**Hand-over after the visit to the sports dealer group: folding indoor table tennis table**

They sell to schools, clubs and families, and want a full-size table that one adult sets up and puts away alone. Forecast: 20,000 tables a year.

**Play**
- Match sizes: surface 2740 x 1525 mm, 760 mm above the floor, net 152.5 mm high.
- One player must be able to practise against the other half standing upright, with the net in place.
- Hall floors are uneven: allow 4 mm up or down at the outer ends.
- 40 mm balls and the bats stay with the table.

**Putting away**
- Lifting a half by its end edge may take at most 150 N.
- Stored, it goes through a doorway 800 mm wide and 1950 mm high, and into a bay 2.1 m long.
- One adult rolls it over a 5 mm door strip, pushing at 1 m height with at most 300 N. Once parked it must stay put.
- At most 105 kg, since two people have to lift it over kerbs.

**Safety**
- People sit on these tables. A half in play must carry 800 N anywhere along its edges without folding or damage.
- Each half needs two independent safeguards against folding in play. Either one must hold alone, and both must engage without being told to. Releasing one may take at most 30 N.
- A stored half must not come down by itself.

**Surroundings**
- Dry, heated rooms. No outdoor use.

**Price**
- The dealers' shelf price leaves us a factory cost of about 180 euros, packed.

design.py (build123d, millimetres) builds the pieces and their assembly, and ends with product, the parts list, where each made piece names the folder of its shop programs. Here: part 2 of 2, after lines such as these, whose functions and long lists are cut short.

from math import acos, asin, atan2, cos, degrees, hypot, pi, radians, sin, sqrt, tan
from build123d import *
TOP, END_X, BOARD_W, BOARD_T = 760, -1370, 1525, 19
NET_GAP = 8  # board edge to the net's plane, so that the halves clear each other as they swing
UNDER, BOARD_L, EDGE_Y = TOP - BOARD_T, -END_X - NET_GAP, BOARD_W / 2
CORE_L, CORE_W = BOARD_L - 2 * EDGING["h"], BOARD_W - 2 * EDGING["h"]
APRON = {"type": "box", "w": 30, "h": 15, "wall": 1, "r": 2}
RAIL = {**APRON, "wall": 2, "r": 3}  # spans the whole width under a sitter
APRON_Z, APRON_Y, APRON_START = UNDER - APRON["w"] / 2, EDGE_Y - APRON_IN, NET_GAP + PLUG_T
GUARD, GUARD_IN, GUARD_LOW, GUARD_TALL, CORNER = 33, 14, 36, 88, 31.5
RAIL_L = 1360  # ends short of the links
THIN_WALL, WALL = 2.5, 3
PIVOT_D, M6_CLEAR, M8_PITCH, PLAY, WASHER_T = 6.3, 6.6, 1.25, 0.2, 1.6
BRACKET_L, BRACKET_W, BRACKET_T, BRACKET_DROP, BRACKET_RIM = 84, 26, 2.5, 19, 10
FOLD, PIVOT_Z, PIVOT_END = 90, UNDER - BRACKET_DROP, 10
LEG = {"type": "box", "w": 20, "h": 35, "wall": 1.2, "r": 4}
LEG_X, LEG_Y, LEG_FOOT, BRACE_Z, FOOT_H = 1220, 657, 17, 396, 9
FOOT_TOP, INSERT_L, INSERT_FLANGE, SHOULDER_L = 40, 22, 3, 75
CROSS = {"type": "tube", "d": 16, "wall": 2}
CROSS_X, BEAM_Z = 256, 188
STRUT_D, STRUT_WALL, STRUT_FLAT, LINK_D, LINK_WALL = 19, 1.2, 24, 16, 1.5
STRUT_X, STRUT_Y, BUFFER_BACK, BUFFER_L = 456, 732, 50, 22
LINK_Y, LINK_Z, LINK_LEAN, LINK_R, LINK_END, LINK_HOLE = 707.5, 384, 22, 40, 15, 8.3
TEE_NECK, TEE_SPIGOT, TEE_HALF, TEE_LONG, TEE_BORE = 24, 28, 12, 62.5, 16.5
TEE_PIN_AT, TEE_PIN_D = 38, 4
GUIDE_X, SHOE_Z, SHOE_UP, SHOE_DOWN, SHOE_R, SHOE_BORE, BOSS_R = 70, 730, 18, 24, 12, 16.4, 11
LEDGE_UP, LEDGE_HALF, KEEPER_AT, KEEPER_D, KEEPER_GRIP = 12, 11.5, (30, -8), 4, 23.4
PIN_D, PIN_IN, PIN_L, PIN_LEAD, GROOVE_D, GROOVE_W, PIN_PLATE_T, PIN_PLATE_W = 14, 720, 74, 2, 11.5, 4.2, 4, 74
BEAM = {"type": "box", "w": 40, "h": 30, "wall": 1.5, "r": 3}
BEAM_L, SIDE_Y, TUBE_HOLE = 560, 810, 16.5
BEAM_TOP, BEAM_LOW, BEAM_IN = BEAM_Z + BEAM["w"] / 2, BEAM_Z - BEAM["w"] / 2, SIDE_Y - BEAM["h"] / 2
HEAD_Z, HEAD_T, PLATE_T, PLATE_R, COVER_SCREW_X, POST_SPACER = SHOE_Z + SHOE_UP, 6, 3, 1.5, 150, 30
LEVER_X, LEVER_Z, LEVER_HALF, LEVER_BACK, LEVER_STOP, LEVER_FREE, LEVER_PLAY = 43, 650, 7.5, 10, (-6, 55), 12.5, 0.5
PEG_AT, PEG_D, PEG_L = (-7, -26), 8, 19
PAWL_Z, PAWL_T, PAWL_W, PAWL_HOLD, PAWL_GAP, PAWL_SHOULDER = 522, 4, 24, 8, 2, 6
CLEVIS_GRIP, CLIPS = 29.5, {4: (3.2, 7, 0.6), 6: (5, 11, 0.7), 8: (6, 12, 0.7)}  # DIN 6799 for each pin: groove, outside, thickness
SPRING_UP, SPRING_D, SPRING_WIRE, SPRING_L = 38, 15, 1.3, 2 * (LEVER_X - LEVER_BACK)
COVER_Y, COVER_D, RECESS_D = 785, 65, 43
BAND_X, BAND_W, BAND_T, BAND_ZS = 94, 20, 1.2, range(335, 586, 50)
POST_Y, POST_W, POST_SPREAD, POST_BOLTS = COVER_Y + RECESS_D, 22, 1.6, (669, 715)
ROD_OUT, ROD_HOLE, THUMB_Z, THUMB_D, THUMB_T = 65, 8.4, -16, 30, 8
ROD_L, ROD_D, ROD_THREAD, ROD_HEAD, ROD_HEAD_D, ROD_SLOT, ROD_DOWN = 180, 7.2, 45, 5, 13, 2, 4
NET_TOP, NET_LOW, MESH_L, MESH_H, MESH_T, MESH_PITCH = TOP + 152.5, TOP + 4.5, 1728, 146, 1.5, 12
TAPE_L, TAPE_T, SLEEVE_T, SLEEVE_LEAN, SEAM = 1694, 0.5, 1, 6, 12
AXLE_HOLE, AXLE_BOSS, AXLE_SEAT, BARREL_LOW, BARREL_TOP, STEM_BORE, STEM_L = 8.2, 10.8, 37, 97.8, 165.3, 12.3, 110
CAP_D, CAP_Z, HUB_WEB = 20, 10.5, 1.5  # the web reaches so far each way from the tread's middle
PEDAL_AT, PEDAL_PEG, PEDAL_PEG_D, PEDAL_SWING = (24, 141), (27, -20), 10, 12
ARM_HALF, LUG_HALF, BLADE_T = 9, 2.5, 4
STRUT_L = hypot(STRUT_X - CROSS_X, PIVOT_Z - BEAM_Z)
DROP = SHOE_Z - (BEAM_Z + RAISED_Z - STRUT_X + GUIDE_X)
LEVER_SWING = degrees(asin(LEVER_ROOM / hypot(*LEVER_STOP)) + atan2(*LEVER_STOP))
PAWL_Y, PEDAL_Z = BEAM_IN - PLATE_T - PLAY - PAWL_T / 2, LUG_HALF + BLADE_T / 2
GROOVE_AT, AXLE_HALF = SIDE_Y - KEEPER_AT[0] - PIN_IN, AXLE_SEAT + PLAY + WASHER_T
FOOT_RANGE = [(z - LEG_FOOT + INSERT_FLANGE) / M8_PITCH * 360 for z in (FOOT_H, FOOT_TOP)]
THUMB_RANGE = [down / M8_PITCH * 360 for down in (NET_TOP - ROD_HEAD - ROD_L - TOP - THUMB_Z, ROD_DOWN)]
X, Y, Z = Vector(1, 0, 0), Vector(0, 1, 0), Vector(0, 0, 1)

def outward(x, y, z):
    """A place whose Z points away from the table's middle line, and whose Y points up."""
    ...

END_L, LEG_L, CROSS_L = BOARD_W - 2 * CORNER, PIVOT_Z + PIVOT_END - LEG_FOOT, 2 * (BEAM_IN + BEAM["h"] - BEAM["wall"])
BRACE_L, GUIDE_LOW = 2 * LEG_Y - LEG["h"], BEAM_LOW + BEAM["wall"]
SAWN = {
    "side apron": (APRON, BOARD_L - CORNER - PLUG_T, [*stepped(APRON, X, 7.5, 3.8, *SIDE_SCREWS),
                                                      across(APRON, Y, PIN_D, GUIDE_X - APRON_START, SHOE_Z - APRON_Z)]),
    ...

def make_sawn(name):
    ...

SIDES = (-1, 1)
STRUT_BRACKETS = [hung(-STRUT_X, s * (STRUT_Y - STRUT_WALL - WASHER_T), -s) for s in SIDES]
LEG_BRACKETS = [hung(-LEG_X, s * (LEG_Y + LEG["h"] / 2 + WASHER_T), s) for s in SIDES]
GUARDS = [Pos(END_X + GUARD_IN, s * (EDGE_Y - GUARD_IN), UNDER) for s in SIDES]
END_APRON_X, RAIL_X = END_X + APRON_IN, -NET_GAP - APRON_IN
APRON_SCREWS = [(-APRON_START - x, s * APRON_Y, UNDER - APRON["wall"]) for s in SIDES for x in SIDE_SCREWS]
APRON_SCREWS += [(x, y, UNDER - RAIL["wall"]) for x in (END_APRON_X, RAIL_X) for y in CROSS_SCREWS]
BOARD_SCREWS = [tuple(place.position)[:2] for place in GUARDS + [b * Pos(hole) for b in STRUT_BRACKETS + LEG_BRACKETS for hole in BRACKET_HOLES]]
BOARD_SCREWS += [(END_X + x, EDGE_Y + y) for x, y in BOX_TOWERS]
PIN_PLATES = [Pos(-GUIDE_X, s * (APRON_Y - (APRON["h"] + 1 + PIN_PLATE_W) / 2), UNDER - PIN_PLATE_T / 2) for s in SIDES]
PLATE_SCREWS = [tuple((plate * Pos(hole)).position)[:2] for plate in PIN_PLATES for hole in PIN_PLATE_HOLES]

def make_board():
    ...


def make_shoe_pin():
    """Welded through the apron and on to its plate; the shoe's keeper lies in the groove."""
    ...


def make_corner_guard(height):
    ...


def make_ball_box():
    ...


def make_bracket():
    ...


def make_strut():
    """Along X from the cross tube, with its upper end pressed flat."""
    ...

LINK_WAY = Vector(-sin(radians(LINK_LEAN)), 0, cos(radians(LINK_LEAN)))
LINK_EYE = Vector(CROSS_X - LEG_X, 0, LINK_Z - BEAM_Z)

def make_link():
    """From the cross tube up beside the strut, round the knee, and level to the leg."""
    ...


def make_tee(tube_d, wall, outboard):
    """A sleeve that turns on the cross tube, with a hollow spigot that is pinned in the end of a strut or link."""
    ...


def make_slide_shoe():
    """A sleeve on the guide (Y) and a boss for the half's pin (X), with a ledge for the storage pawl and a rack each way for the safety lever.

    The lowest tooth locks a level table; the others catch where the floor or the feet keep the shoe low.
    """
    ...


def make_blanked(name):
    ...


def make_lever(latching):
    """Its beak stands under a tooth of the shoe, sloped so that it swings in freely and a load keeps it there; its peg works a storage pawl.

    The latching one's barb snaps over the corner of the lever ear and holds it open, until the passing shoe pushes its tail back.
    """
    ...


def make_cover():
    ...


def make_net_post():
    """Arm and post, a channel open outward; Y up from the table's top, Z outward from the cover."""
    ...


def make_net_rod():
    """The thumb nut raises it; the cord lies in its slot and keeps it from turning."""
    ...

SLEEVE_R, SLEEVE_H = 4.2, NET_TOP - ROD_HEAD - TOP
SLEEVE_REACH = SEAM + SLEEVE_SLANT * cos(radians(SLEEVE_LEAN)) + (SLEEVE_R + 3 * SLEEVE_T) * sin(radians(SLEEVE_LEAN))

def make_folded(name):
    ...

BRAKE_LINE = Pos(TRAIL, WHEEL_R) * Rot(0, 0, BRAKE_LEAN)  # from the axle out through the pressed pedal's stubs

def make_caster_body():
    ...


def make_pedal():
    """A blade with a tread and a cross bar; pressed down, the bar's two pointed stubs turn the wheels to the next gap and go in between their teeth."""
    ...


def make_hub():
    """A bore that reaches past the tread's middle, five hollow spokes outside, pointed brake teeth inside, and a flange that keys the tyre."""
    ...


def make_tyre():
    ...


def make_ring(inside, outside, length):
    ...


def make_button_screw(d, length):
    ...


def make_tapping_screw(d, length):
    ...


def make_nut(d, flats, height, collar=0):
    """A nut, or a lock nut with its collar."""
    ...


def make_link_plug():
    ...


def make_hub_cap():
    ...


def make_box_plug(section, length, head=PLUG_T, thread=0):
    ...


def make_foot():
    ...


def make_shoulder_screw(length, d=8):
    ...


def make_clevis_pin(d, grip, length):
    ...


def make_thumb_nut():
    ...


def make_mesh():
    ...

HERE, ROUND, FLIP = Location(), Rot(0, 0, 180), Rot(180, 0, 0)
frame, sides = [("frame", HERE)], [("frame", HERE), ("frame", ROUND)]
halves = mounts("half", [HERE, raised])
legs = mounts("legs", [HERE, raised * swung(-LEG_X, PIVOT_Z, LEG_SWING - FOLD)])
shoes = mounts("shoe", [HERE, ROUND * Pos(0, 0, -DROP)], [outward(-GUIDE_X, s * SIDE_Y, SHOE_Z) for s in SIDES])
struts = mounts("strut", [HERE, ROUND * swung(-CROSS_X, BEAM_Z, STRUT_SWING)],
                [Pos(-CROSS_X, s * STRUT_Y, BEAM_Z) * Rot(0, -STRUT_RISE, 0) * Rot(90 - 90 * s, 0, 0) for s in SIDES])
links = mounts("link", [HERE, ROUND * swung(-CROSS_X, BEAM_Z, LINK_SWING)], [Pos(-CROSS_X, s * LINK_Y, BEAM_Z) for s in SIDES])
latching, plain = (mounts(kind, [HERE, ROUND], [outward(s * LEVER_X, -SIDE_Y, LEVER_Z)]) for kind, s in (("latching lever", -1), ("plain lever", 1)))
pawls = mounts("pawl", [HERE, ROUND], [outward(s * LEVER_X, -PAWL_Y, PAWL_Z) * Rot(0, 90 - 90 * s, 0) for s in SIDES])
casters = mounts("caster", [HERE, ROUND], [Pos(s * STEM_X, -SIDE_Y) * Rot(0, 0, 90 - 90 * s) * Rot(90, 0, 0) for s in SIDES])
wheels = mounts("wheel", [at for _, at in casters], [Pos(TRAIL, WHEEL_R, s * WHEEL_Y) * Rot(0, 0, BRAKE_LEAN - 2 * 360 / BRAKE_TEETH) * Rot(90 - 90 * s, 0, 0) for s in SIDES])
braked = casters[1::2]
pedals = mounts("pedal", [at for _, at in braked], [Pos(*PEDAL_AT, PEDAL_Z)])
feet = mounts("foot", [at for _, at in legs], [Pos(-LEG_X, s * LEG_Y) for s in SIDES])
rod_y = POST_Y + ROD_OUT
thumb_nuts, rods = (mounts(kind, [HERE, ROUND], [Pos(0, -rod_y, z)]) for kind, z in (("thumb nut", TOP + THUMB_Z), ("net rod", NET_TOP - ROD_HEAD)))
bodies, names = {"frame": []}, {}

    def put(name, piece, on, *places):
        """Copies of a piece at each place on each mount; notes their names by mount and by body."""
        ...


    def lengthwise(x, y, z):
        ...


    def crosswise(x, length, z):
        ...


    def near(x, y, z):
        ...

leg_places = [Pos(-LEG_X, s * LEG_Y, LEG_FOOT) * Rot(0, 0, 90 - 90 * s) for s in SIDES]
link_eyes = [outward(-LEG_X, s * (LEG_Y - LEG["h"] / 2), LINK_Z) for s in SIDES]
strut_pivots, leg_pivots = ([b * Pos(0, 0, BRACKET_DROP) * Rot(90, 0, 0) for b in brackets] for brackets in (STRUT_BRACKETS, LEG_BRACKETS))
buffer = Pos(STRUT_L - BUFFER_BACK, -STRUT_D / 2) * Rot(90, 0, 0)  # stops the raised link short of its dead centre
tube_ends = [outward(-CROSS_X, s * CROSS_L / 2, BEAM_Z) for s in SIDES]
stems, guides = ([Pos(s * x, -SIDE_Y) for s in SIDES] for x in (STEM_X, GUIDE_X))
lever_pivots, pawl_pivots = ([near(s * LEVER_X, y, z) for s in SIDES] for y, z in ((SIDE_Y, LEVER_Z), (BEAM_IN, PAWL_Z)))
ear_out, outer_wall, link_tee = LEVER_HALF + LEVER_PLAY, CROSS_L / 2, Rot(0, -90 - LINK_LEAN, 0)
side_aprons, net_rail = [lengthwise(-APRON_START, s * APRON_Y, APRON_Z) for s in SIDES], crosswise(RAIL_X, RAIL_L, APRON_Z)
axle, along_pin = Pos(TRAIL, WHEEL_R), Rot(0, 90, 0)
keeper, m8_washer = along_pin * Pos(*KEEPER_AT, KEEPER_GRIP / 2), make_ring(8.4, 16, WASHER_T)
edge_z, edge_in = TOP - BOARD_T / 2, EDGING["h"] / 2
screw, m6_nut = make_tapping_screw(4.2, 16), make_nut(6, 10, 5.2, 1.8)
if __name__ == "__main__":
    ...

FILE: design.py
    # The lock nuts of legs, struts and pedals are run up to a play of 0.2; those of the buffers are only snug.
    assembly = Compound(children=[
        *put("Base beam", make_sawn("base beam"), sides, lengthwise(BEAM_L / 2, -SIDE_Y, BEAM_Z)),  # Base beam
        *put("Upright", make_sawn("upright"), sides, Pos(0, -SIDE_Y, BEAM_TOP)),  # Upright
        *put("Head plate", make_blanked("head plate"), sides, Pos(0, -SIDE_Y, HEAD_Z + HEAD_T / 2)),  # Head plate
        *put("Pivot plate", make_blanked("pivot plate"), sides, *(near(0, BEAM_IN - PLATE_T / 2, z) for z in (LEVER_Z, PAWL_Z))),  # Pivot plate
        *put("Lever ear", make_blanked("lever ear"), sides, *(p * Pos(Z=ear_out + PLATE_T / 2) * Rot(0, 90 - 90 * s, 0) for p, s in zip(lever_pivots, SIDES))),  # Lever ear
        *put("Guide", make_sawn("guide"), sides, *(g * Pos(Z=GUIDE_LOW) for g in guides)),  # Guide
        *put("Stop sleeve", make_sawn("stop sleeve"), sides, *(g * Pos(Z=BEAM_TOP) for g in guides)),  # Stop sleeve
        *put("Cross tube", make_sawn("cross tube"), sides, crosswise(-CROSS_X, CROSS_L, BEAM_Z)),  # Cross tube
        *put("Tube nut", make_ring(8, CROSS["d"] - 2 * CROSS["wall"], 20), sides, *(e * FLIP for e in tube_ends)),  # Tube nut
        *put("Tube bolt", make_button_screw(8, 20), sides, *(e * Pos(Z=BEAM["wall"]) for e in tube_ends)),  # Tube bolt
        *put("Link stop screw", make_tapping_screw(4.2, 9.5), sides, *(crosswise(-CROSS_X, CROSS_L, BEAM_Z) * Pos(h[0]) * Rot(0, 90, 0) for h in SAWN["cross tube"][2])),  # Link stop screw
        *put("Column cover", make_cover(), sides, near(0, COVER_Y, 0)),  # Column cover
        *put("Cover screw", screw, sides, *(near(s * COVER_SCREW_X, outer_wall, BEAM_Z) * FLIP for s in SIDES)),  # Cover screw
        *put("Band", make_folded("band"), sides, *(Plane((BAND_X - 3.5 * BAND_T, WALL - COVER_Y - COVER_D, z), x_dir=Y, z_dir=-Z).location for z in BAND_ZS)),  # Band
        *put("Net post", make_net_post(), sides, near(0, POST_Y, TOP)),  # Net post
        *put("Post bolt", make_button_screw(6, 50), sides, *(near(0, POST_Y + WALL, z) for z in POST_BOLTS)),  # Post bolt
        *put("Post spacer", make_ring(6.4, 10, POST_SPACER), sides, *(near(0, outer_wall, z) * FLIP for z in POST_BOLTS)),  # Post spacer
        *put("Post nut", m6_nut, sides, *(near(0, outer_wall - POST_SPACER, z) * FLIP for z in POST_BOLTS)),  # Post nut
        *put("Thumb nut", make_thumb_nut(), thumb_nuts),  # Thumb nut
        *put("Net rod", make_net_rod(), rods, Rot(0, 0, 90)),  # Net rod
        *put("Net mesh", make_mesh(), frame, Plane.YZ.location * Pos(0, NET_LOW + MESH_H / 2)),  # Net mesh
        *put("Net tape", make_folded("net tape"), frame, crosswise(-MESH_T / 2 - TAPE_T, 0, NET_TOP - SEAM - MESH_T / 2 - TAPE_T)),  # Net tape
        *put("Net sleeve", make_folded("net sleeve"), sides, Pos(-MESH_T / 2 - SLEEVE_T, SLEEVE_REACH - rod_y, TOP + SLEEVE_H / 2) * Rot(0, 0, -90)),  # Net sleeve
        *put("Latching lever", make_lever(True), latching),  # Latching lever
        *put("Plain lever", make_lever(False), plain),  # Plain lever
        *put("Lever pin", make_clevis_pin(6, CLEVIS_GRIP, 32), sides, *(p * Pos(Z=ear_out + PLATE_T) for p in lever_pivots)),  # Lever pin
        *put("Lever clip", make_ring(*CLIPS[6]), sides, *(p * Pos(Z=ear_out + PLATE_T - CLEVIS_GRIP) * FLIP for p in lever_pivots)),  # Lever clip
        *put("Storage pawl", make_blanked("storage pawl"), pawls),  # Storage pawl
        *put("Pawl screw", make_shoulder_screw(PAWL_SHOULDER), sides, *(p * FLIP * Pos(Z=PLATE_T) for p in pawl_pivots)),  # Pawl screw
        *put("Pawl washer", m8_washer, sides, *(p * Pos(Z=-PLATE_T - PAWL_SHOULDER) for p in pawl_pivots)),  # Pawl washer
        *put("Pawl nut", m6_nut, sides, *pawl_pivots),  # Pawl nut
        *put("Lever spring", make_ring(SPRING_D - 2 * SPRING_WIRE, SPRING_D, SPRING_L), sides, lengthwise(SPRING_L / 2, -SIDE_Y, LEVER_Z + SPRING_UP)),  # Lever spring
        *put("Stem bolt", make_shoulder_screw(STEM_L, 12), sides, *(s * Pos(Z=BEAM_TOP - BEAM["wall"]) * FLIP for s in stems)),  # Stem bolt
        *put("Stem washer", make_ring(13, 24, 2.5), sides, *(s * Pos(Z=BEAM_LOW - 2.5) for s in stems)),  # Stem washer
        *put("Stem nut", make_nut(10, 16, 8.4, 3), sides, *(s * Pos(Z=BEAM_TOP) for s in stems)),  # Stem nut
        *put("Caster body", make_caster_body(), casters),  # Caster body
        *put("Axle pin", make_clevis_pin(8, 2 * AXLE_HALF, 80), casters, axle * Pos(Z=AXLE_HALF)),  # Axle pin
        *put("Axle washer", m8_washer, casters, *(axle * turn * Pos(Z=AXLE_HALF - WASHER_T) for turn in (FLIP, HERE))),  # Axle washer
        *put("Axle clip", make_ring(*CLIPS[8]), casters, axle * FLIP * Pos(Z=AXLE_HALF)),  # Axle clip
        *put("Hub", make_hub(), wheels),  # Hub
        *put("Tyre", make_tyre(), wheels),  # Tyre
        *put("Hub cap", make_hub_cap(), wheels, Pos(Z=CAP_Z)),  # Hub cap
        *put("Brake pedal", make_pedal(), pedals),  # Brake pedal
        *put("Pedal bolt", make_button_screw(5, 20), braked, Pos(*PEDAL_AT, -LUG_HALF) * FLIP),  # Pedal bolt
        *put("Pedal washer", make_ring(5.3, 10, 1), braked, Pos(*PEDAL_AT, LUG_HALF + BLADE_T)),  # Pedal washer
        *put("Pedal nut", make_nut(5, 8, 4.7, 1.5), braked, Pos(*PEDAL_AT, LUG_HALF + BLADE_T + 1 + PLAY)),  # Pedal nut
        *put("Board", make_board(), halves, Pos(-NET_GAP - BOARD_L / 2, 0, UNDER)),  # Board
        *put("Side edging", make_sawn("side edging"), halves, *(lengthwise(-NET_GAP, s * (EDGE_Y - edge_in), edge_z) for s in SIDES)),  # Side edging
        *put("End edging", make_sawn("end edging"), halves, *(crosswise(x, CORE_W, edge_z) for x in (END_X + edge_in, -NET_GAP - edge_in))),  # End edging
        *put("Side apron", make_sawn("side apron"), halves, *side_aprons),  # Side apron
        *put("Apron plug", make_box_plug(APRON, 12), halves, *side_aprons),  # Apron plug
        *put("Shoe pin", make_shoe_pin(), halves, *(outward(-GUIDE_X, s * PIN_IN, SHOE_Z) for s in SIDES)),  # Shoe pin
        *put("Pin plate", make_blanked("pin plate"), halves, *PIN_PLATES),  # Pin plate
        *put("Plate screw", make_tapping_screw(4.2, 19), halves, *(Pos(x, y, UNDER - PIN_PLATE_T) * FLIP for x, y in PLATE_SCREWS)),  # Plate screw
        *put("End apron", make_sawn("end apron"), halves, crosswise(END_APRON_X, END_L, APRON_Z)),  # End apron
        *put("Net rail", make_sawn("net rail"), halves, net_rail),  # Net rail
        *put("Rail plug", make_box_plug(RAIL, 12), halves, net_rail, net_rail * Pos(Z=RAIL_L) * FLIP),  # Rail plug

        *put("Apron screw", make_tapping_screw(3.5, 16), halves, *(Pos(at) * FLIP for at in APRON_SCREWS)),  # Apron screw
        *put("Corner guard", make_corner_guard(GUARD_LOW), halves, GUARDS[0]),  # Corner guard
        *put("Tall corner guard", make_corner_guard(GUARD_TALL), halves, GUARDS[1]),  # Tall corner guard
        *put("Ball box", make_ball_box(), halves, Pos(END_X, EDGE_Y, UNDER - APRON["w"])),  # Ball box
        *put("Pivot bracket", make_bracket(), halves, *STRUT_BRACKETS, *LEG_BRACKETS),  # Pivot bracket
        *put("Board screw", screw, halves, *(Pos(x, y, UNDER - THIN_WALL) * FLIP for x, y in BOARD_SCREWS)),  # Board screw
        *put("Pivot washer", make_ring(6.4, 12, WASHER_T), halves, *strut_pivots, *leg_pivots),  # Pivot washer
        *put("Strut bolt", make_button_screw(6, 16), halves, *(p * FLIP * Pos(Z=BRACKET_T) for p in strut_pivots)),  # Strut bolt

        *put("Leg bolt", make_button_screw(6, 50), halves, *(p * FLIP * Pos(Z=BRACKET_T) for p in leg_pivots)),  # Leg bolt
        *put("Strut nut", m6_nut, halves, *(p * Pos(Z=WASHER_T + 2 * STRUT_WALL + PLAY) for p in strut_pivots)),  # Strut nut
        *put("Leg nut", m6_nut, halves, *(p * Pos(Z=WASHER_T + LEG["h"] + PLAY) for p in leg_pivots)),  # Leg nut
        *put("Slide shoe", make_slide_shoe(), shoes, along_pin),  # Slide shoe
        *put("Shoe keeper", make_clevis_pin(KEEPER_D, KEEPER_GRIP, 26), shoes, keeper),  # Shoe keeper
        *put("Keeper clip", make_ring(*CLIPS[KEEPER_D]), shoes, keeper * FLIP * Pos(Z=KEEPER_GRIP)),  # Keeper clip
        *put("Strut", make_strut(), struts),  # Strut
        *put("Strut tee", make_tee(STRUT_D, STRUT_WALL, TEE_LONG), struts),  # Strut tee
        *put("Strut pin", make_ring(2.4, TEE_PIN_D, 20), struts, Pos(TEE_PIN_AT, 0, -10)),  # Strut pin
        *put("Buffer", make_ring(6.4, 16, BUFFER_L), struts, buffer),  # Buffer
        *put("Buffer bolt", make_button_screw(6, 50), struts, buffer * FLIP * Pos(Z=STRUT_D)),  # Buffer bolt
        *put("Buffer nut", m6_nut, struts, buffer * Pos(Z=BUFFER_L)),  # Buffer nut
        *put("Leg link", make_link(), links),  # Leg link
        *put("Link tee", make_tee(LINK_D, LINK_WALL, TEE_HALF), links, link_tee),  # Link tee
        *put("Link pin", make_ring(2.4, TEE_PIN_D, LINK_D), links, link_tee * Pos(TEE_PIN_AT, 0, -LINK_D / 2)),  # Link pin
        *put("Link plug", make_link_plug(), links, Pos(LINK_EYE) * lengthwise(-LINK_END, 0, 0)),  # Link plug
        *put("Leg", make_sawn("leg"), legs, *leg_places),  # Leg
        *put("Leg brace", make_sawn("brace"), legs, crosswise(-LEG_X, BRACE_L, BRACE_Z)),  # Leg brace
        *put("Leg insert", make_box_plug(LEG, INSERT_L, INSERT_FLANGE, thread=8), legs, *leg_places),  # Leg insert
        *put("Leg plug", make_box_plug(LEG, 6), legs, *(p * Pos(Z=LEG_L) * FLIP for p in leg_places)),  # Leg plug
        *put("Foot", make_foot(), feet),  # Foot
        *put("Weld nut", make_nut(6, 10, 5.2), legs, *(e * FLIP for e in link_eyes)),  # Weld nut
        *put("Link spacer", make_ring(8.2, 16, 24), legs, *(e * Pos(Z=LEG["h"]) for e in link_eyes)),  # Link spacer
        *put("Link screw", make_shoulder_screw(SHOULDER_L), legs, *(e * Pos(Z=LEG["wall"]) for e in link_eyes)),  # Link screw
    ])

    GUIDE_OF = (0, 3, 2, 1)  # each shoe's guide

    def of(i, *pieces):
        """The copies of these pieces on their i-th mount."""
        return [copy for piece in pieces for copy in names[piece][i]]

    def every(piece):
        return sum(names[piece], [])

    def joined(piece, to, how):
        """Each copy to its partner on the same mount: one each, or all to one."""
        return [[a, b[k * len(b) // len(copies)], how] for copies, b in zip(names[piece], names[to]) for k, a in enumerate(copies)]

    def way(place, direction=Z):
        return (place * Pos(direction)).position - place.position

    def hinge(mount, on, place=HERE, axis=Z, **more):
        body, at = mount
        return {"name": body, "type": "hinge", "on": on, "moves": body, "at": (at * place).position, "axis": way(at * place, axis), **more}

    def pin(mount, to, place, axis):
        body, at = mount
        return {"between": [body, to], "at": (at * place).position, "axis": way(at, axis)}

    def step(copies, direction=None, travel=60, **more):
        return {"put": copies, **({"from": direction, "travel": travel} if direction else {}), **more}

    def group(name, *steps):
        return {"group": name, "steps": list(steps)}

    def in_turn(copies, directions, travel=60):
        return [step([copy], direction, travel) for copy, direction in zip(copies, directions)]

    def strut_steps(i):
        out = way(struts[i][1], Y)
        return group(f"strut {i + 1}", step(of(i, "Strut")), step(of(i, "Strut tee"), way(struts[i][1], -X)), step(of(i, "Strut pin"), way(struts[i][1])),
                     step(of(i, "Buffer bolt"), out), step(of(i, "Buffer"), -out), step(of(i, "Buffer nut"), -out))

    def link_steps(i):
        at = links[i][1]
        return group(f"link {i + 1}", step(of(i, "Leg link")), step(of(i, "Link tee"), way(at, -LINK_WAY)),
                     step(of(i, "Link pin"), way(at * link_tee)), step(of(i, "Link plug"), way(at, -X)))

    def linkage_steps(k):
        outs, pair = [way(halves[k][1], Y * s) for s in SIDES], (2 * k, 2 * k + 1)
        return group(f"linkage {k + 1}", step(of(k, "Cross tube")), *in_turn(of(k, "Tube nut"), outs), step(of(k, "Link stop screw"), Z),
                     *(strut_steps(i) for i in pair), *(link_steps(i) for i in pair),
                     *(step([f"@{part} {i + 1}"], outs[i % 2], 150) for part in ("link", "strut") for i in pair))

    def half_steps(k):
        below, foot, netward = way(halves[k][1], -Z), way(legs[k][1], -Z), way(halves[k][1], X)
        outs = [way(halves[k][1], Y * s) for s in SIDES]
        ins, pair = outs[::-1], (2 * k, 2 * k + 1)
        return group(
            f"half {k + 1}", step(of(k, "Board")), *in_turn(of(k, "End edging", "Side edging"), [-netward, netward, *outs]),
            *(group(f"apron {i + 1}", step([every("Side apron")[i]]), step([every("Shoe pin")[i]], outs[i % 2], 80), step([every("Pin plate")[i]], -below),
                    step([every("Apron plug")[i]], netward)) for i in pair),
            *(step([f"@apron {i + 1}"], below) for i in pair), step(of(k, "End apron", "Net rail"), below), step(of(k, "Apron screw", "Plate screw"), below),
            *in_turn(of(k, "Rail plug"), outs, 20),
            step(of(k, "Corner guard", "Tall corner guard", "Pivot bracket"), below), step(of(k, "Board screw")[:-2], below, 100),
            *(group(f"leg {i + 1}", step([every("Leg")[i]]), step([every("Weld nut")[i]], ins[i % 2])) for i in pair),
            group(f"legs {k + 1}", step(of(k, "Leg brace")), *in_turn([f"@leg {i + 1}" for i in pair], outs), step(of(k, "Leg plug"), -foot),
                  step(of(k, "Leg insert"), foot), step([every("Foot")[i] for i in pair], foot)),
            step([f"@legs {k + 1}"], below), step(of(k, "Pivot washer")[2:], path=[netward * -30, below * 100]),
            *(step([copy], path=[side * 55, below * 100]) for copy, side in zip(of(k, "Leg bolt", "Leg nut"), outs + ins)),
            step(of(k, "Ball box"), below, 100), step(of(k, "Board screw")[-2:], below, 100))

    def hang_steps(k):
        """A half is let down into the standing trolley and bolted to its struts and links; then its shoes go on, and the guides through them."""
        below, outs = way(halves[k][1], -Z), [way(halves[k][1], Y * s) for s in SIDES]
        shoe_steps = [s for i, guide in zip((2 * k, 2 * k + 1), GUIDE_OF[2 * k:]) for s in (
            step(of(i, "Slide shoe"), outs[i % 2]), step(of(i, "Shoe keeper"), way(shoes[i][1] * keeper), 30), step(of(i, "Keeper clip"), -Z),
            step([every("Stop sleeve")[guide]], outs[i % 2]), step([every("Guide")[guide]], Z, 600))]
        return [step([f"@half {k + 1}"], path=[X * (-40, -170)[k], Z * 1000]),
                step(of(k, "Pivot washer")[:2] + of(k, "Strut nut"), path=[way(halves[k][1], -X) * 30, below * 100]),
                *(step([copy], path=[side * -55, below * 100]) for copy, side in zip(of(k, "Strut bolt"), outs)),
                step(of(k, "Link spacer"), way(legs[k][1], -X)), *in_turn(of(k, "Link screw"), outs, 100), *shoe_steps]

    def caster_steps(i):
        across, pair = way(casters[i][1]), (2 * i, 2 * i + 1)
        brake = [step(of(i // 2, p), across * s) for p, s in (("Pedal bolt", -1), ("Brake pedal", 1), ("Pedal washer", 1), ("Pedal nut", 1))] * (i % 2)
        return group(f"caster {i + 1}", step(of(i, "Caster body")), *brake,
                     *(group(f"wheel {w + 1}", step(of(w, "Hub")), step(of(w, "Tyre"), in_place="poured")) for w in pair),  # injected over the hub
                     *in_turn([f"@wheel {w + 1}" for w in pair] + of(i, "Axle washer"), [-across, across] * 2), step(of(i, "Axle pin"), across, 90),
                     step(of(i, "Axle clip"), -across), *in_turn([of(w, "Hub cap")[0] for w in pair], [-across, across]))

    def side_steps(k):
        out, along, pair = way(sides[k][1], -Y), way(sides[k][1], X), (2 * k, 2 * k + 1)
        return group(
            f"side {k + 1}", step(of(k, "Base beam")), step(of(k, "Upright"), Z), step(of(k, "Head plate"), Z),
            step(of(k, "Pivot plate"), -out), step(of(k, "Lever ear"), out),
            step(of(k, "Latching lever"), path=[Z * -12, along * -60]), step(of(k, "Lever spring"), along, 100), step(of(k, "Plain lever"), along),
            step(of(k, "Lever pin"), out), step(of(k, "Lever clip"), Z, 150),
            step([every("Storage pawl")[i] for i in pair], -out), step(of(k, "Pawl washer"), -out), step(of(k, "Pawl screw"), -out), step(of(k, "Pawl nut"), out),
            step(of(k, "Stem washer"), -Z), *(caster_steps(i) for i in pair), *(step([f"@caster {i + 1}"], -Z) for i in pair),
            step(of(k, "Stem bolt"), -Z, 220), step(of(k, "Stem nut"), Z))

    def cover_steps(k):
        out = way(sides[k][1], -Y)
        return [group(f"cover {k + 1}", step(of(k, "Column cover")), step(of(k, "Band"), in_place="threaded")), step([f"@cover {k + 1}"], out, 100),
                step(of(k, "Cover screw"), -out, 50),
                group(f"post {k + 1}", step(of(k, "Net post")), step(of(k, "Thumb nut"), X)),
                step([f"@post {k + 1}"], out), step(of(k, "Post bolt"), out, 120), step(of(k, "Post spacer"), path=[out * -60, Z * -600]), step(of(k, "Post nut"), -out, 15)]

    def made(material, finish, *pieces, **more):
        return {p: {"folder": p.lower().replace(" ", "_"), "material": material, "finish": finish, **more} for p in pieces}

    def bought(name, *pieces, **more):
        return {p: {"bought": name, "finish": "zinc steel", **more} for p in pieces}

    def thread(male, d, z0, z1):
        return [{"male": male, "d": d, "pitch": {6: 1, 8: M8_PITCH, 10: 1.5}[d], "from": [0, 0, z0], "to": [0, 0, z1]}]

    GREY, BLACK, BLUE = "#85837f paint", "#232326 plastic", "#1597dc plastic"
    locks = [{"latching lever 1": LEVER_FREE, "plain lever 2": LEVER_FREE}, {"latching lever 2": LEVER_FREE, "plain lever 1": LEVER_FREE}]
    cord = [(-5, POST_Y + 113, TOP + 18), (4, POST_Y + 113, TOP + 19), (5, POST_Y + 110, TOP + 35), (4, POST_Y + 100, TOP + 85), (0, POST_Y + 89, NET_TOP - 15),
            (0, POST_Y + 82, NET_TOP - 8), *((0, y, NET_TOP - 1.25) for y in (rod_y + 6, rod_y - 6, TAPE_L / 2))]
    product = {
        "name": "Folding table tennis table", "yearly": 20000,
        "pieces": {
            **made("MDF", "#696a72 paint", "Board"), **made("ABS", "#a3a19d plastic", "Side edging", "End edging"),
            **made("mild steel S235", GREY, "Leg", "Leg brace", "Strut", "Base beam", "Upright"),
            **made("mild steel S235", GREY, "Head plate", "Pivot plate", "Lever ear", "Pin plate"), **made("cold-heading steel C10C", GREY, "Shoe pin"),
            **made("structural steel S355", GREY, "Side apron", "End apron", "Net rail", "Leg link", "Cross tube"), **made("structural steel S355", "zinc steel", "Guide", "Storage pawl"),
            **made("steel DC01", "zinc steel", "Pivot bracket"),
            **made("cold-heading steel C10C", "blackened steel", "Net rod", threads=thread(True, 8, -ROD_L, ROD_THREAD - ROD_L)),
            **made("stainless steel 304", "stainless steel", "Lever spring"),
            **made("PP", "#3b3b40 plastic", "Column cover", "Corner guard", "Tall corner guard"), **made("PP", "#85837f plastic", "Ball box"),
            **made("PA6-GF30", BLACK, "Net post", "Slide shoe", "Strut tee", "Link tee", "Caster body"), **made("TPU", "#85837f plastic", "Stop sleeve"),
            **made("acetal (POM)", BLUE, "Latching lever", "Plain lever"), **made("PA6-GF30", BLUE, "Brake pedal"),
            **made("PP", "#eeeeea plastic", "Hub"), **made("TPE", "black rubber", "Tyre"),
            **made("fabric", "#25bff0 fabric", "Band"), **made("fabric", "white fabric", "Net tape"), **made("fabric", "black fabric", "Net sleeve"),
            **bought("knitted netting, 12 mm mesh", "Net mesh", material="fabric", finish="black fabric", grams=40),
            **bought("ISO7380 M5x20", "Pedal bolt"), **bought("ISO7380 M6x16", "Strut bolt"), **bought("DIN6799 5", "Lever clip"),
            **bought("ISO7380 M6x50", "Leg bolt", "Buffer bolt", "Post bolt"), **bought("DIN6799 6", "Axle clip"), **bought("DIN6799 3.2", "Keeper clip"),
            **bought("ISO7380 M8x20", "Tube bolt"),
            **bought("ISO7040 M6", "Post nut", "Pawl nut", "Strut nut", "Leg nut"), **bought("ISO7040 M6", "Buffer nut", finish="blackened steel"),
            **bought("ISO7040 M5", "Pedal nut"), **bought("ISO7040 M10", "Stem nut"), **bought("ISO7089 M8", "Axle washer", "Pawl washer"),
            **bought("ISO7089 M12", "Stem washer", finish="blackened steel"), **bought("NYLON M6", "Pivot washer", finish=BLACK), **bought("ISO7089 M5", "Pedal washer"),
            **bought("ISO4032 M6", "Weld nut", finish=GREY), **bought("flat knurled nut M8, 30 x 8", "Thumb nut", material="steel", threads=thread(False, 8, 0, THUMB_T)),
            **bought("TAPPING 3.5x16", "Apron screw"), **bought("TAPPING 4.2x16", "Board screw", "Cover screw"), **bought("TAPPING 4.2x9.5", "Link stop screw"),
            **bought("TAPPING 4.2x19", "Plate screw"),
            **bought("spring pin ISO 8752 4 x 20", "Strut pin", material="steel"), **bought("spring pin ISO 8752 4 x 16", "Link pin", material="steel"),
            **bought("nylon spacer 6.4 x 16 x 22", "Buffer", material="PA6", finish=BLACK), **bought("nylon spacer 8.2 x 16 x 24", "Link spacer", material="PA6", finish=BLACK),
            **bought("steel spacer 6.4 x 10 x 30", "Post spacer", material="steel"),
            **bought("ribbed end plug for 16 mm tube", "Link plug", material="LDPE", finish=BLACK),
            **bought("ribbed end plug for 30 x 15 x 1 tube", "Apron plug", material="LDPE", finish=BLACK),
            **bought("ribbed end plug for 30 x 15 x 2 tube", "Rail plug", material="LDPE", finish=BLACK),
            **bought("ribbed end plug for 35 x 20 tube", "Leg plug", material="LDPE", finish=BLACK),
            **bought("ribbed cover plug for a 20 mm hole", "Hub cap", material="LDPE", finish="#eeeeea plastic"),
            **bought("ribbed threaded insert M8 for 35 x 20 tube", "Leg insert", material="PA6", finish=BLACK, threads=thread(False, 8, -INSERT_FLANGE, INSERT_L)),
            **bought("weld-in threaded bush M8, 12 x 20", "Tube nut", material="steel", finish=GREY, threads=thread(False, 8, 0, 20)),
            **bought("levelling foot M8, 28 across", "Foot", material="steel", finish=BLACK, threads=thread(True, 8, FOOT_H, FOOT_TOP)),
            **bought("shoulder screw 8 x 75, M6", "Link screw", material="steel", threads=thread(True, 6, -11, 0)),
            **bought("shoulder screw 8 x 6, M6", "Pawl screw", material="steel", threads=thread(True, 6, -11, 0)),
            **bought("shoulder screw 12 x 110, M10", "Stem bolt", material="steel", threads=thread(True, 10, -16, 0)),
            **bought("grooved clevis pin 6 x 32", "Lever pin", material="steel"), **bought("grooved clevis pin 4 x 26", "Shoe keeper", material="steel"),
            **bought("grooved clevis pin 8 x 80", "Axle pin", material="steel"),
        },
        "bodies": bodies,
        "joins": [  # the welds are MIG
            *(join for pair in (("Upright", "Base beam"), ("Head plate", "Upright"), ("Pivot plate", "Upright"), ("Lever ear", "Upright"), ("Shoe pin", "Side apron"),
                                ("Pin plate", "Shoe pin"), ("Leg", "Leg brace"), ("Weld nut", "Leg"), ("Tube nut", "Cross tube")) for join in joined(*pair, "weld")),
            *(join for pair in (("Leg insert", "Leg"), ("Leg plug", "Leg"), ("Apron plug", "Side apron"), ("Rail plug", "Net rail"), ("Link plug", "Leg link"),
                                ("Hub cap", "Hub"), ("Strut pin", "Strut"), ("Link pin", "Leg link")) for join in joined(*pair, "press")),
            *joined("Side edging", "Board", "glue"), *joined("End edging", "Board", "glue"),
            *joined("Tyre", "Hub", "overmould"), *joined("Stop sleeve", "Base beam", "rests"), *joined("Guide", "Base beam", "rests"),
            *([copy, "Net mesh-1", "sew"] for copy in every("Net tape") + every("Net sleeve"))],
        "joints": [
            *({"name": body, "type": "slide", "on": "frame", "moves": body, "at": at.position, "axis": -Z,
               "range": [-DROP * (i // 2), DROP * (1 - i // 2)], "after": locks[i // 2]} for i, (body, at) in enumerate(shoes)),
            *(hinge(halves[k], shoes[2 * k][0], Pos(-GUIDE_X, -SIDE_Y, SHOE_Z), Y, range=[-FOLD * k, FOLD * (1 - k)], after=locks[k]) for k in (0, 1)),
            # Legs, struts, links and pawls turn only as far as their loops drive them
            *(hinge(legs[k], halves[k][0], Pos(-LEG_X, 0, PIVOT_Z), Y) for k in (0, 1)),
            *(hinge(m, "frame", axis=Y) for m in struts + links), *(hinge(m, "frame") for m in pawls),
            *(hinge(m, "frame", axis=-Z, range=[0, LEVER_SWING]) for m in latching), *(hinge(m, "frame", range=[0, LEVER_SWING]) for m in plain),
            *(hinge(m, "frame", axis=Y) for m in casters), *(hinge(m, casters[i // 2][0]) for i, m in enumerate(wheels)),
            *(hinge(m, legs[i // 2][0], axis=-Z, type="screw", pitch=M8_PITCH, range=FOOT_RANGE, comes_out=True,
                    after={**locks[0], "half 1": FOLD} if i < 2 else {}) for i, m in enumerate(feet)),
            *(hinge(m, "frame", range=THUMB_RANGE) for m in thumb_nuts),
            *(hinge(m, "frame", type="slide", range=[-ROD_DOWN, ROD_L], comes_out=True) for m in rods),
            *(hinge(m, braked[i][0], axis=-Z, range=[0, PEDAL_SWING], holds_by=of(i, "Brake pedal") + of(2 * i + 1, "Caster body")) for i, m in enumerate(pedals))],
        "loops": [
            *(pin(shoes[2 * k + 1], halves[k][0], HERE, Z) for k in (0, 1)),
            *(pin(m, halves[i // 2][0], Pos(STRUT_L, 0), Y) for i, m in enumerate(struts)),
            *(pin(m, legs[i // 2][0], Pos(LINK_EYE), Y) for i, m in enumerate(links)),
            *({**pin(m, pawls[2 * k + n][0], Pos(s * PEG_AT[0], PEG_AT[1], PAWL_Y - SIDE_Y), Z), "between": [pawls[2 * k + n][0], m[0]], "type": "slot", "along": Z}
              for n, s, levers in ((0, -1, latching), (1, 1, plain)) for k, m in enumerate(levers))],

        "couples": [{"follows": rods[k][0], "drive": thumb_nuts[k][0], "ratio": -M8_PITCH / 360, "between": of(k, "Net rod", "Thumb nut")} for k in (0, 1)],
        "stops": [
            *({"joint": body, "at": at, "between": [of(i, "Slide shoe")[0], stop]} for i, (body, _) in enumerate(shoes) for at, stop in (
                (-DROP * (i // 2), every("Head plate")[GUIDE_OF[i] // 2]), (DROP * (1 - i // 2), every("Stop sleeve")[GUIDE_OF[i]]))),
            *({"joint": on[k][0], "at": at, "between": [of(k, piece)[0], stop]} for k in (0, 1)
              for n, piece, on in ((0, "Latching lever", latching), (1, "Plain lever", plain))
              for at, stop in ((0, of(k, "Guide")[n]), (LEVER_SWING, of(k, "Upright")[0]))),
            *({"joint": body, "at": FOOT_RANGE[0], "between": [every("Foot")[i], every("Leg insert")[i]]} for i, (body, _) in enumerate(feet)),
            *({"joint": pedals[k][0], "at": at, "between": of(k, "Brake pedal") + of(2 * k + 1, "Caster body")} for k in (0, 1) for at in (0, PEDAL_SWING))],
        "limbs": [
            *({"name": f"tongue {k + 1}", "of": of(k, "Latching lever")[0], "box": [[7, -51, -8], [28, -31.7, 12]], "axis": way(at, -Z), "range": [0, 7],
               "at": (at * Pos(6.6, -47.4)).position} for k, (_, at) in enumerate(latching)),
            *({"name": f"detent {k + 1}", "of": of(2 * k + 1, "Caster body")[0], "box": [[42, 70, -11], [84, 104, 11]], "axis": way(at, -Z), "range": [0, 4.2],
               "at": (at * BRAKE_LINE * Pos(10, -3)).position} for k, (_, at) in enumerate(braked))],
        "followers": [{"joint": f"{limb} {k + 1}", "between": [f"{limb} {k + 1}", of(k, piece)[0]], "toward": -1}
                      for limb, piece in (("tongue", "Lever ear"), ("detent", "Brake pedal")) for k in (0, 1)],
        "bends": [of(k, "Net sleeve", "Net rod") for k in (0, 1)],
        "springs": [{"copy": of(k, "Lever spring")[0], **{end: [m[0], (m[1] * Pos(s * LEVER_BACK, SPRING_UP)).position]
                                                          for end, m, s in (("from", latching[k], 1), ("to", plain[k], -1))}} for k in (0, 1)],
        "cables": [{"d": 1.5, "finish": "white fabric", "through": [["frame", [x, s * y, z]] for s in SIDES for x, y, z in cord[::-s]]}],

        "order": [
            *(steps(k) for steps in (half_steps, linkage_steps, side_steps) for k in (0, 1)),
            step(["@side 1"]), *in_turn(["@linkage 1", "@linkage 2", "@side 2"], (Y, Y, Y), 100), *in_turn(every("Tube bolt"), (-Y, Y, Y, -Y)),
            *hang_steps(1), *hang_steps(0), *cover_steps(0), *cover_steps(1),
            group("net", step(["Net mesh-1"]), step(["Net tape-1"], Z), *in_turn(every("Net sleeve"), (-Y, Y))), step(["@net"], Z, 200), step(every("Net rod"), Z, 200)],
        "show": [
            {"move": {body: PEDAL_SWING for body, _ in pedals}, "seconds": 0.3},
            {"move": locks[0], "seconds": 0.4}, {"move": {"half 1": FOLD}, "seconds": 1.7}, {"move": {"half 1": 0}, "seconds": 1.5},
            {"move": {**dict.fromkeys(locks[0], 0), **locks[1]}, "seconds": 0.4}, {"move": {"half 2": -FOLD}, "seconds": 1.6},
            {"move": dict.fromkeys(locks[1], 0), "seconds": 0.3}],
        "carries": [{"on": ["Board-1"], "newtons": 800}],
        "spec": {"grams": 95000, "size": [None, None, 1650]},
    }
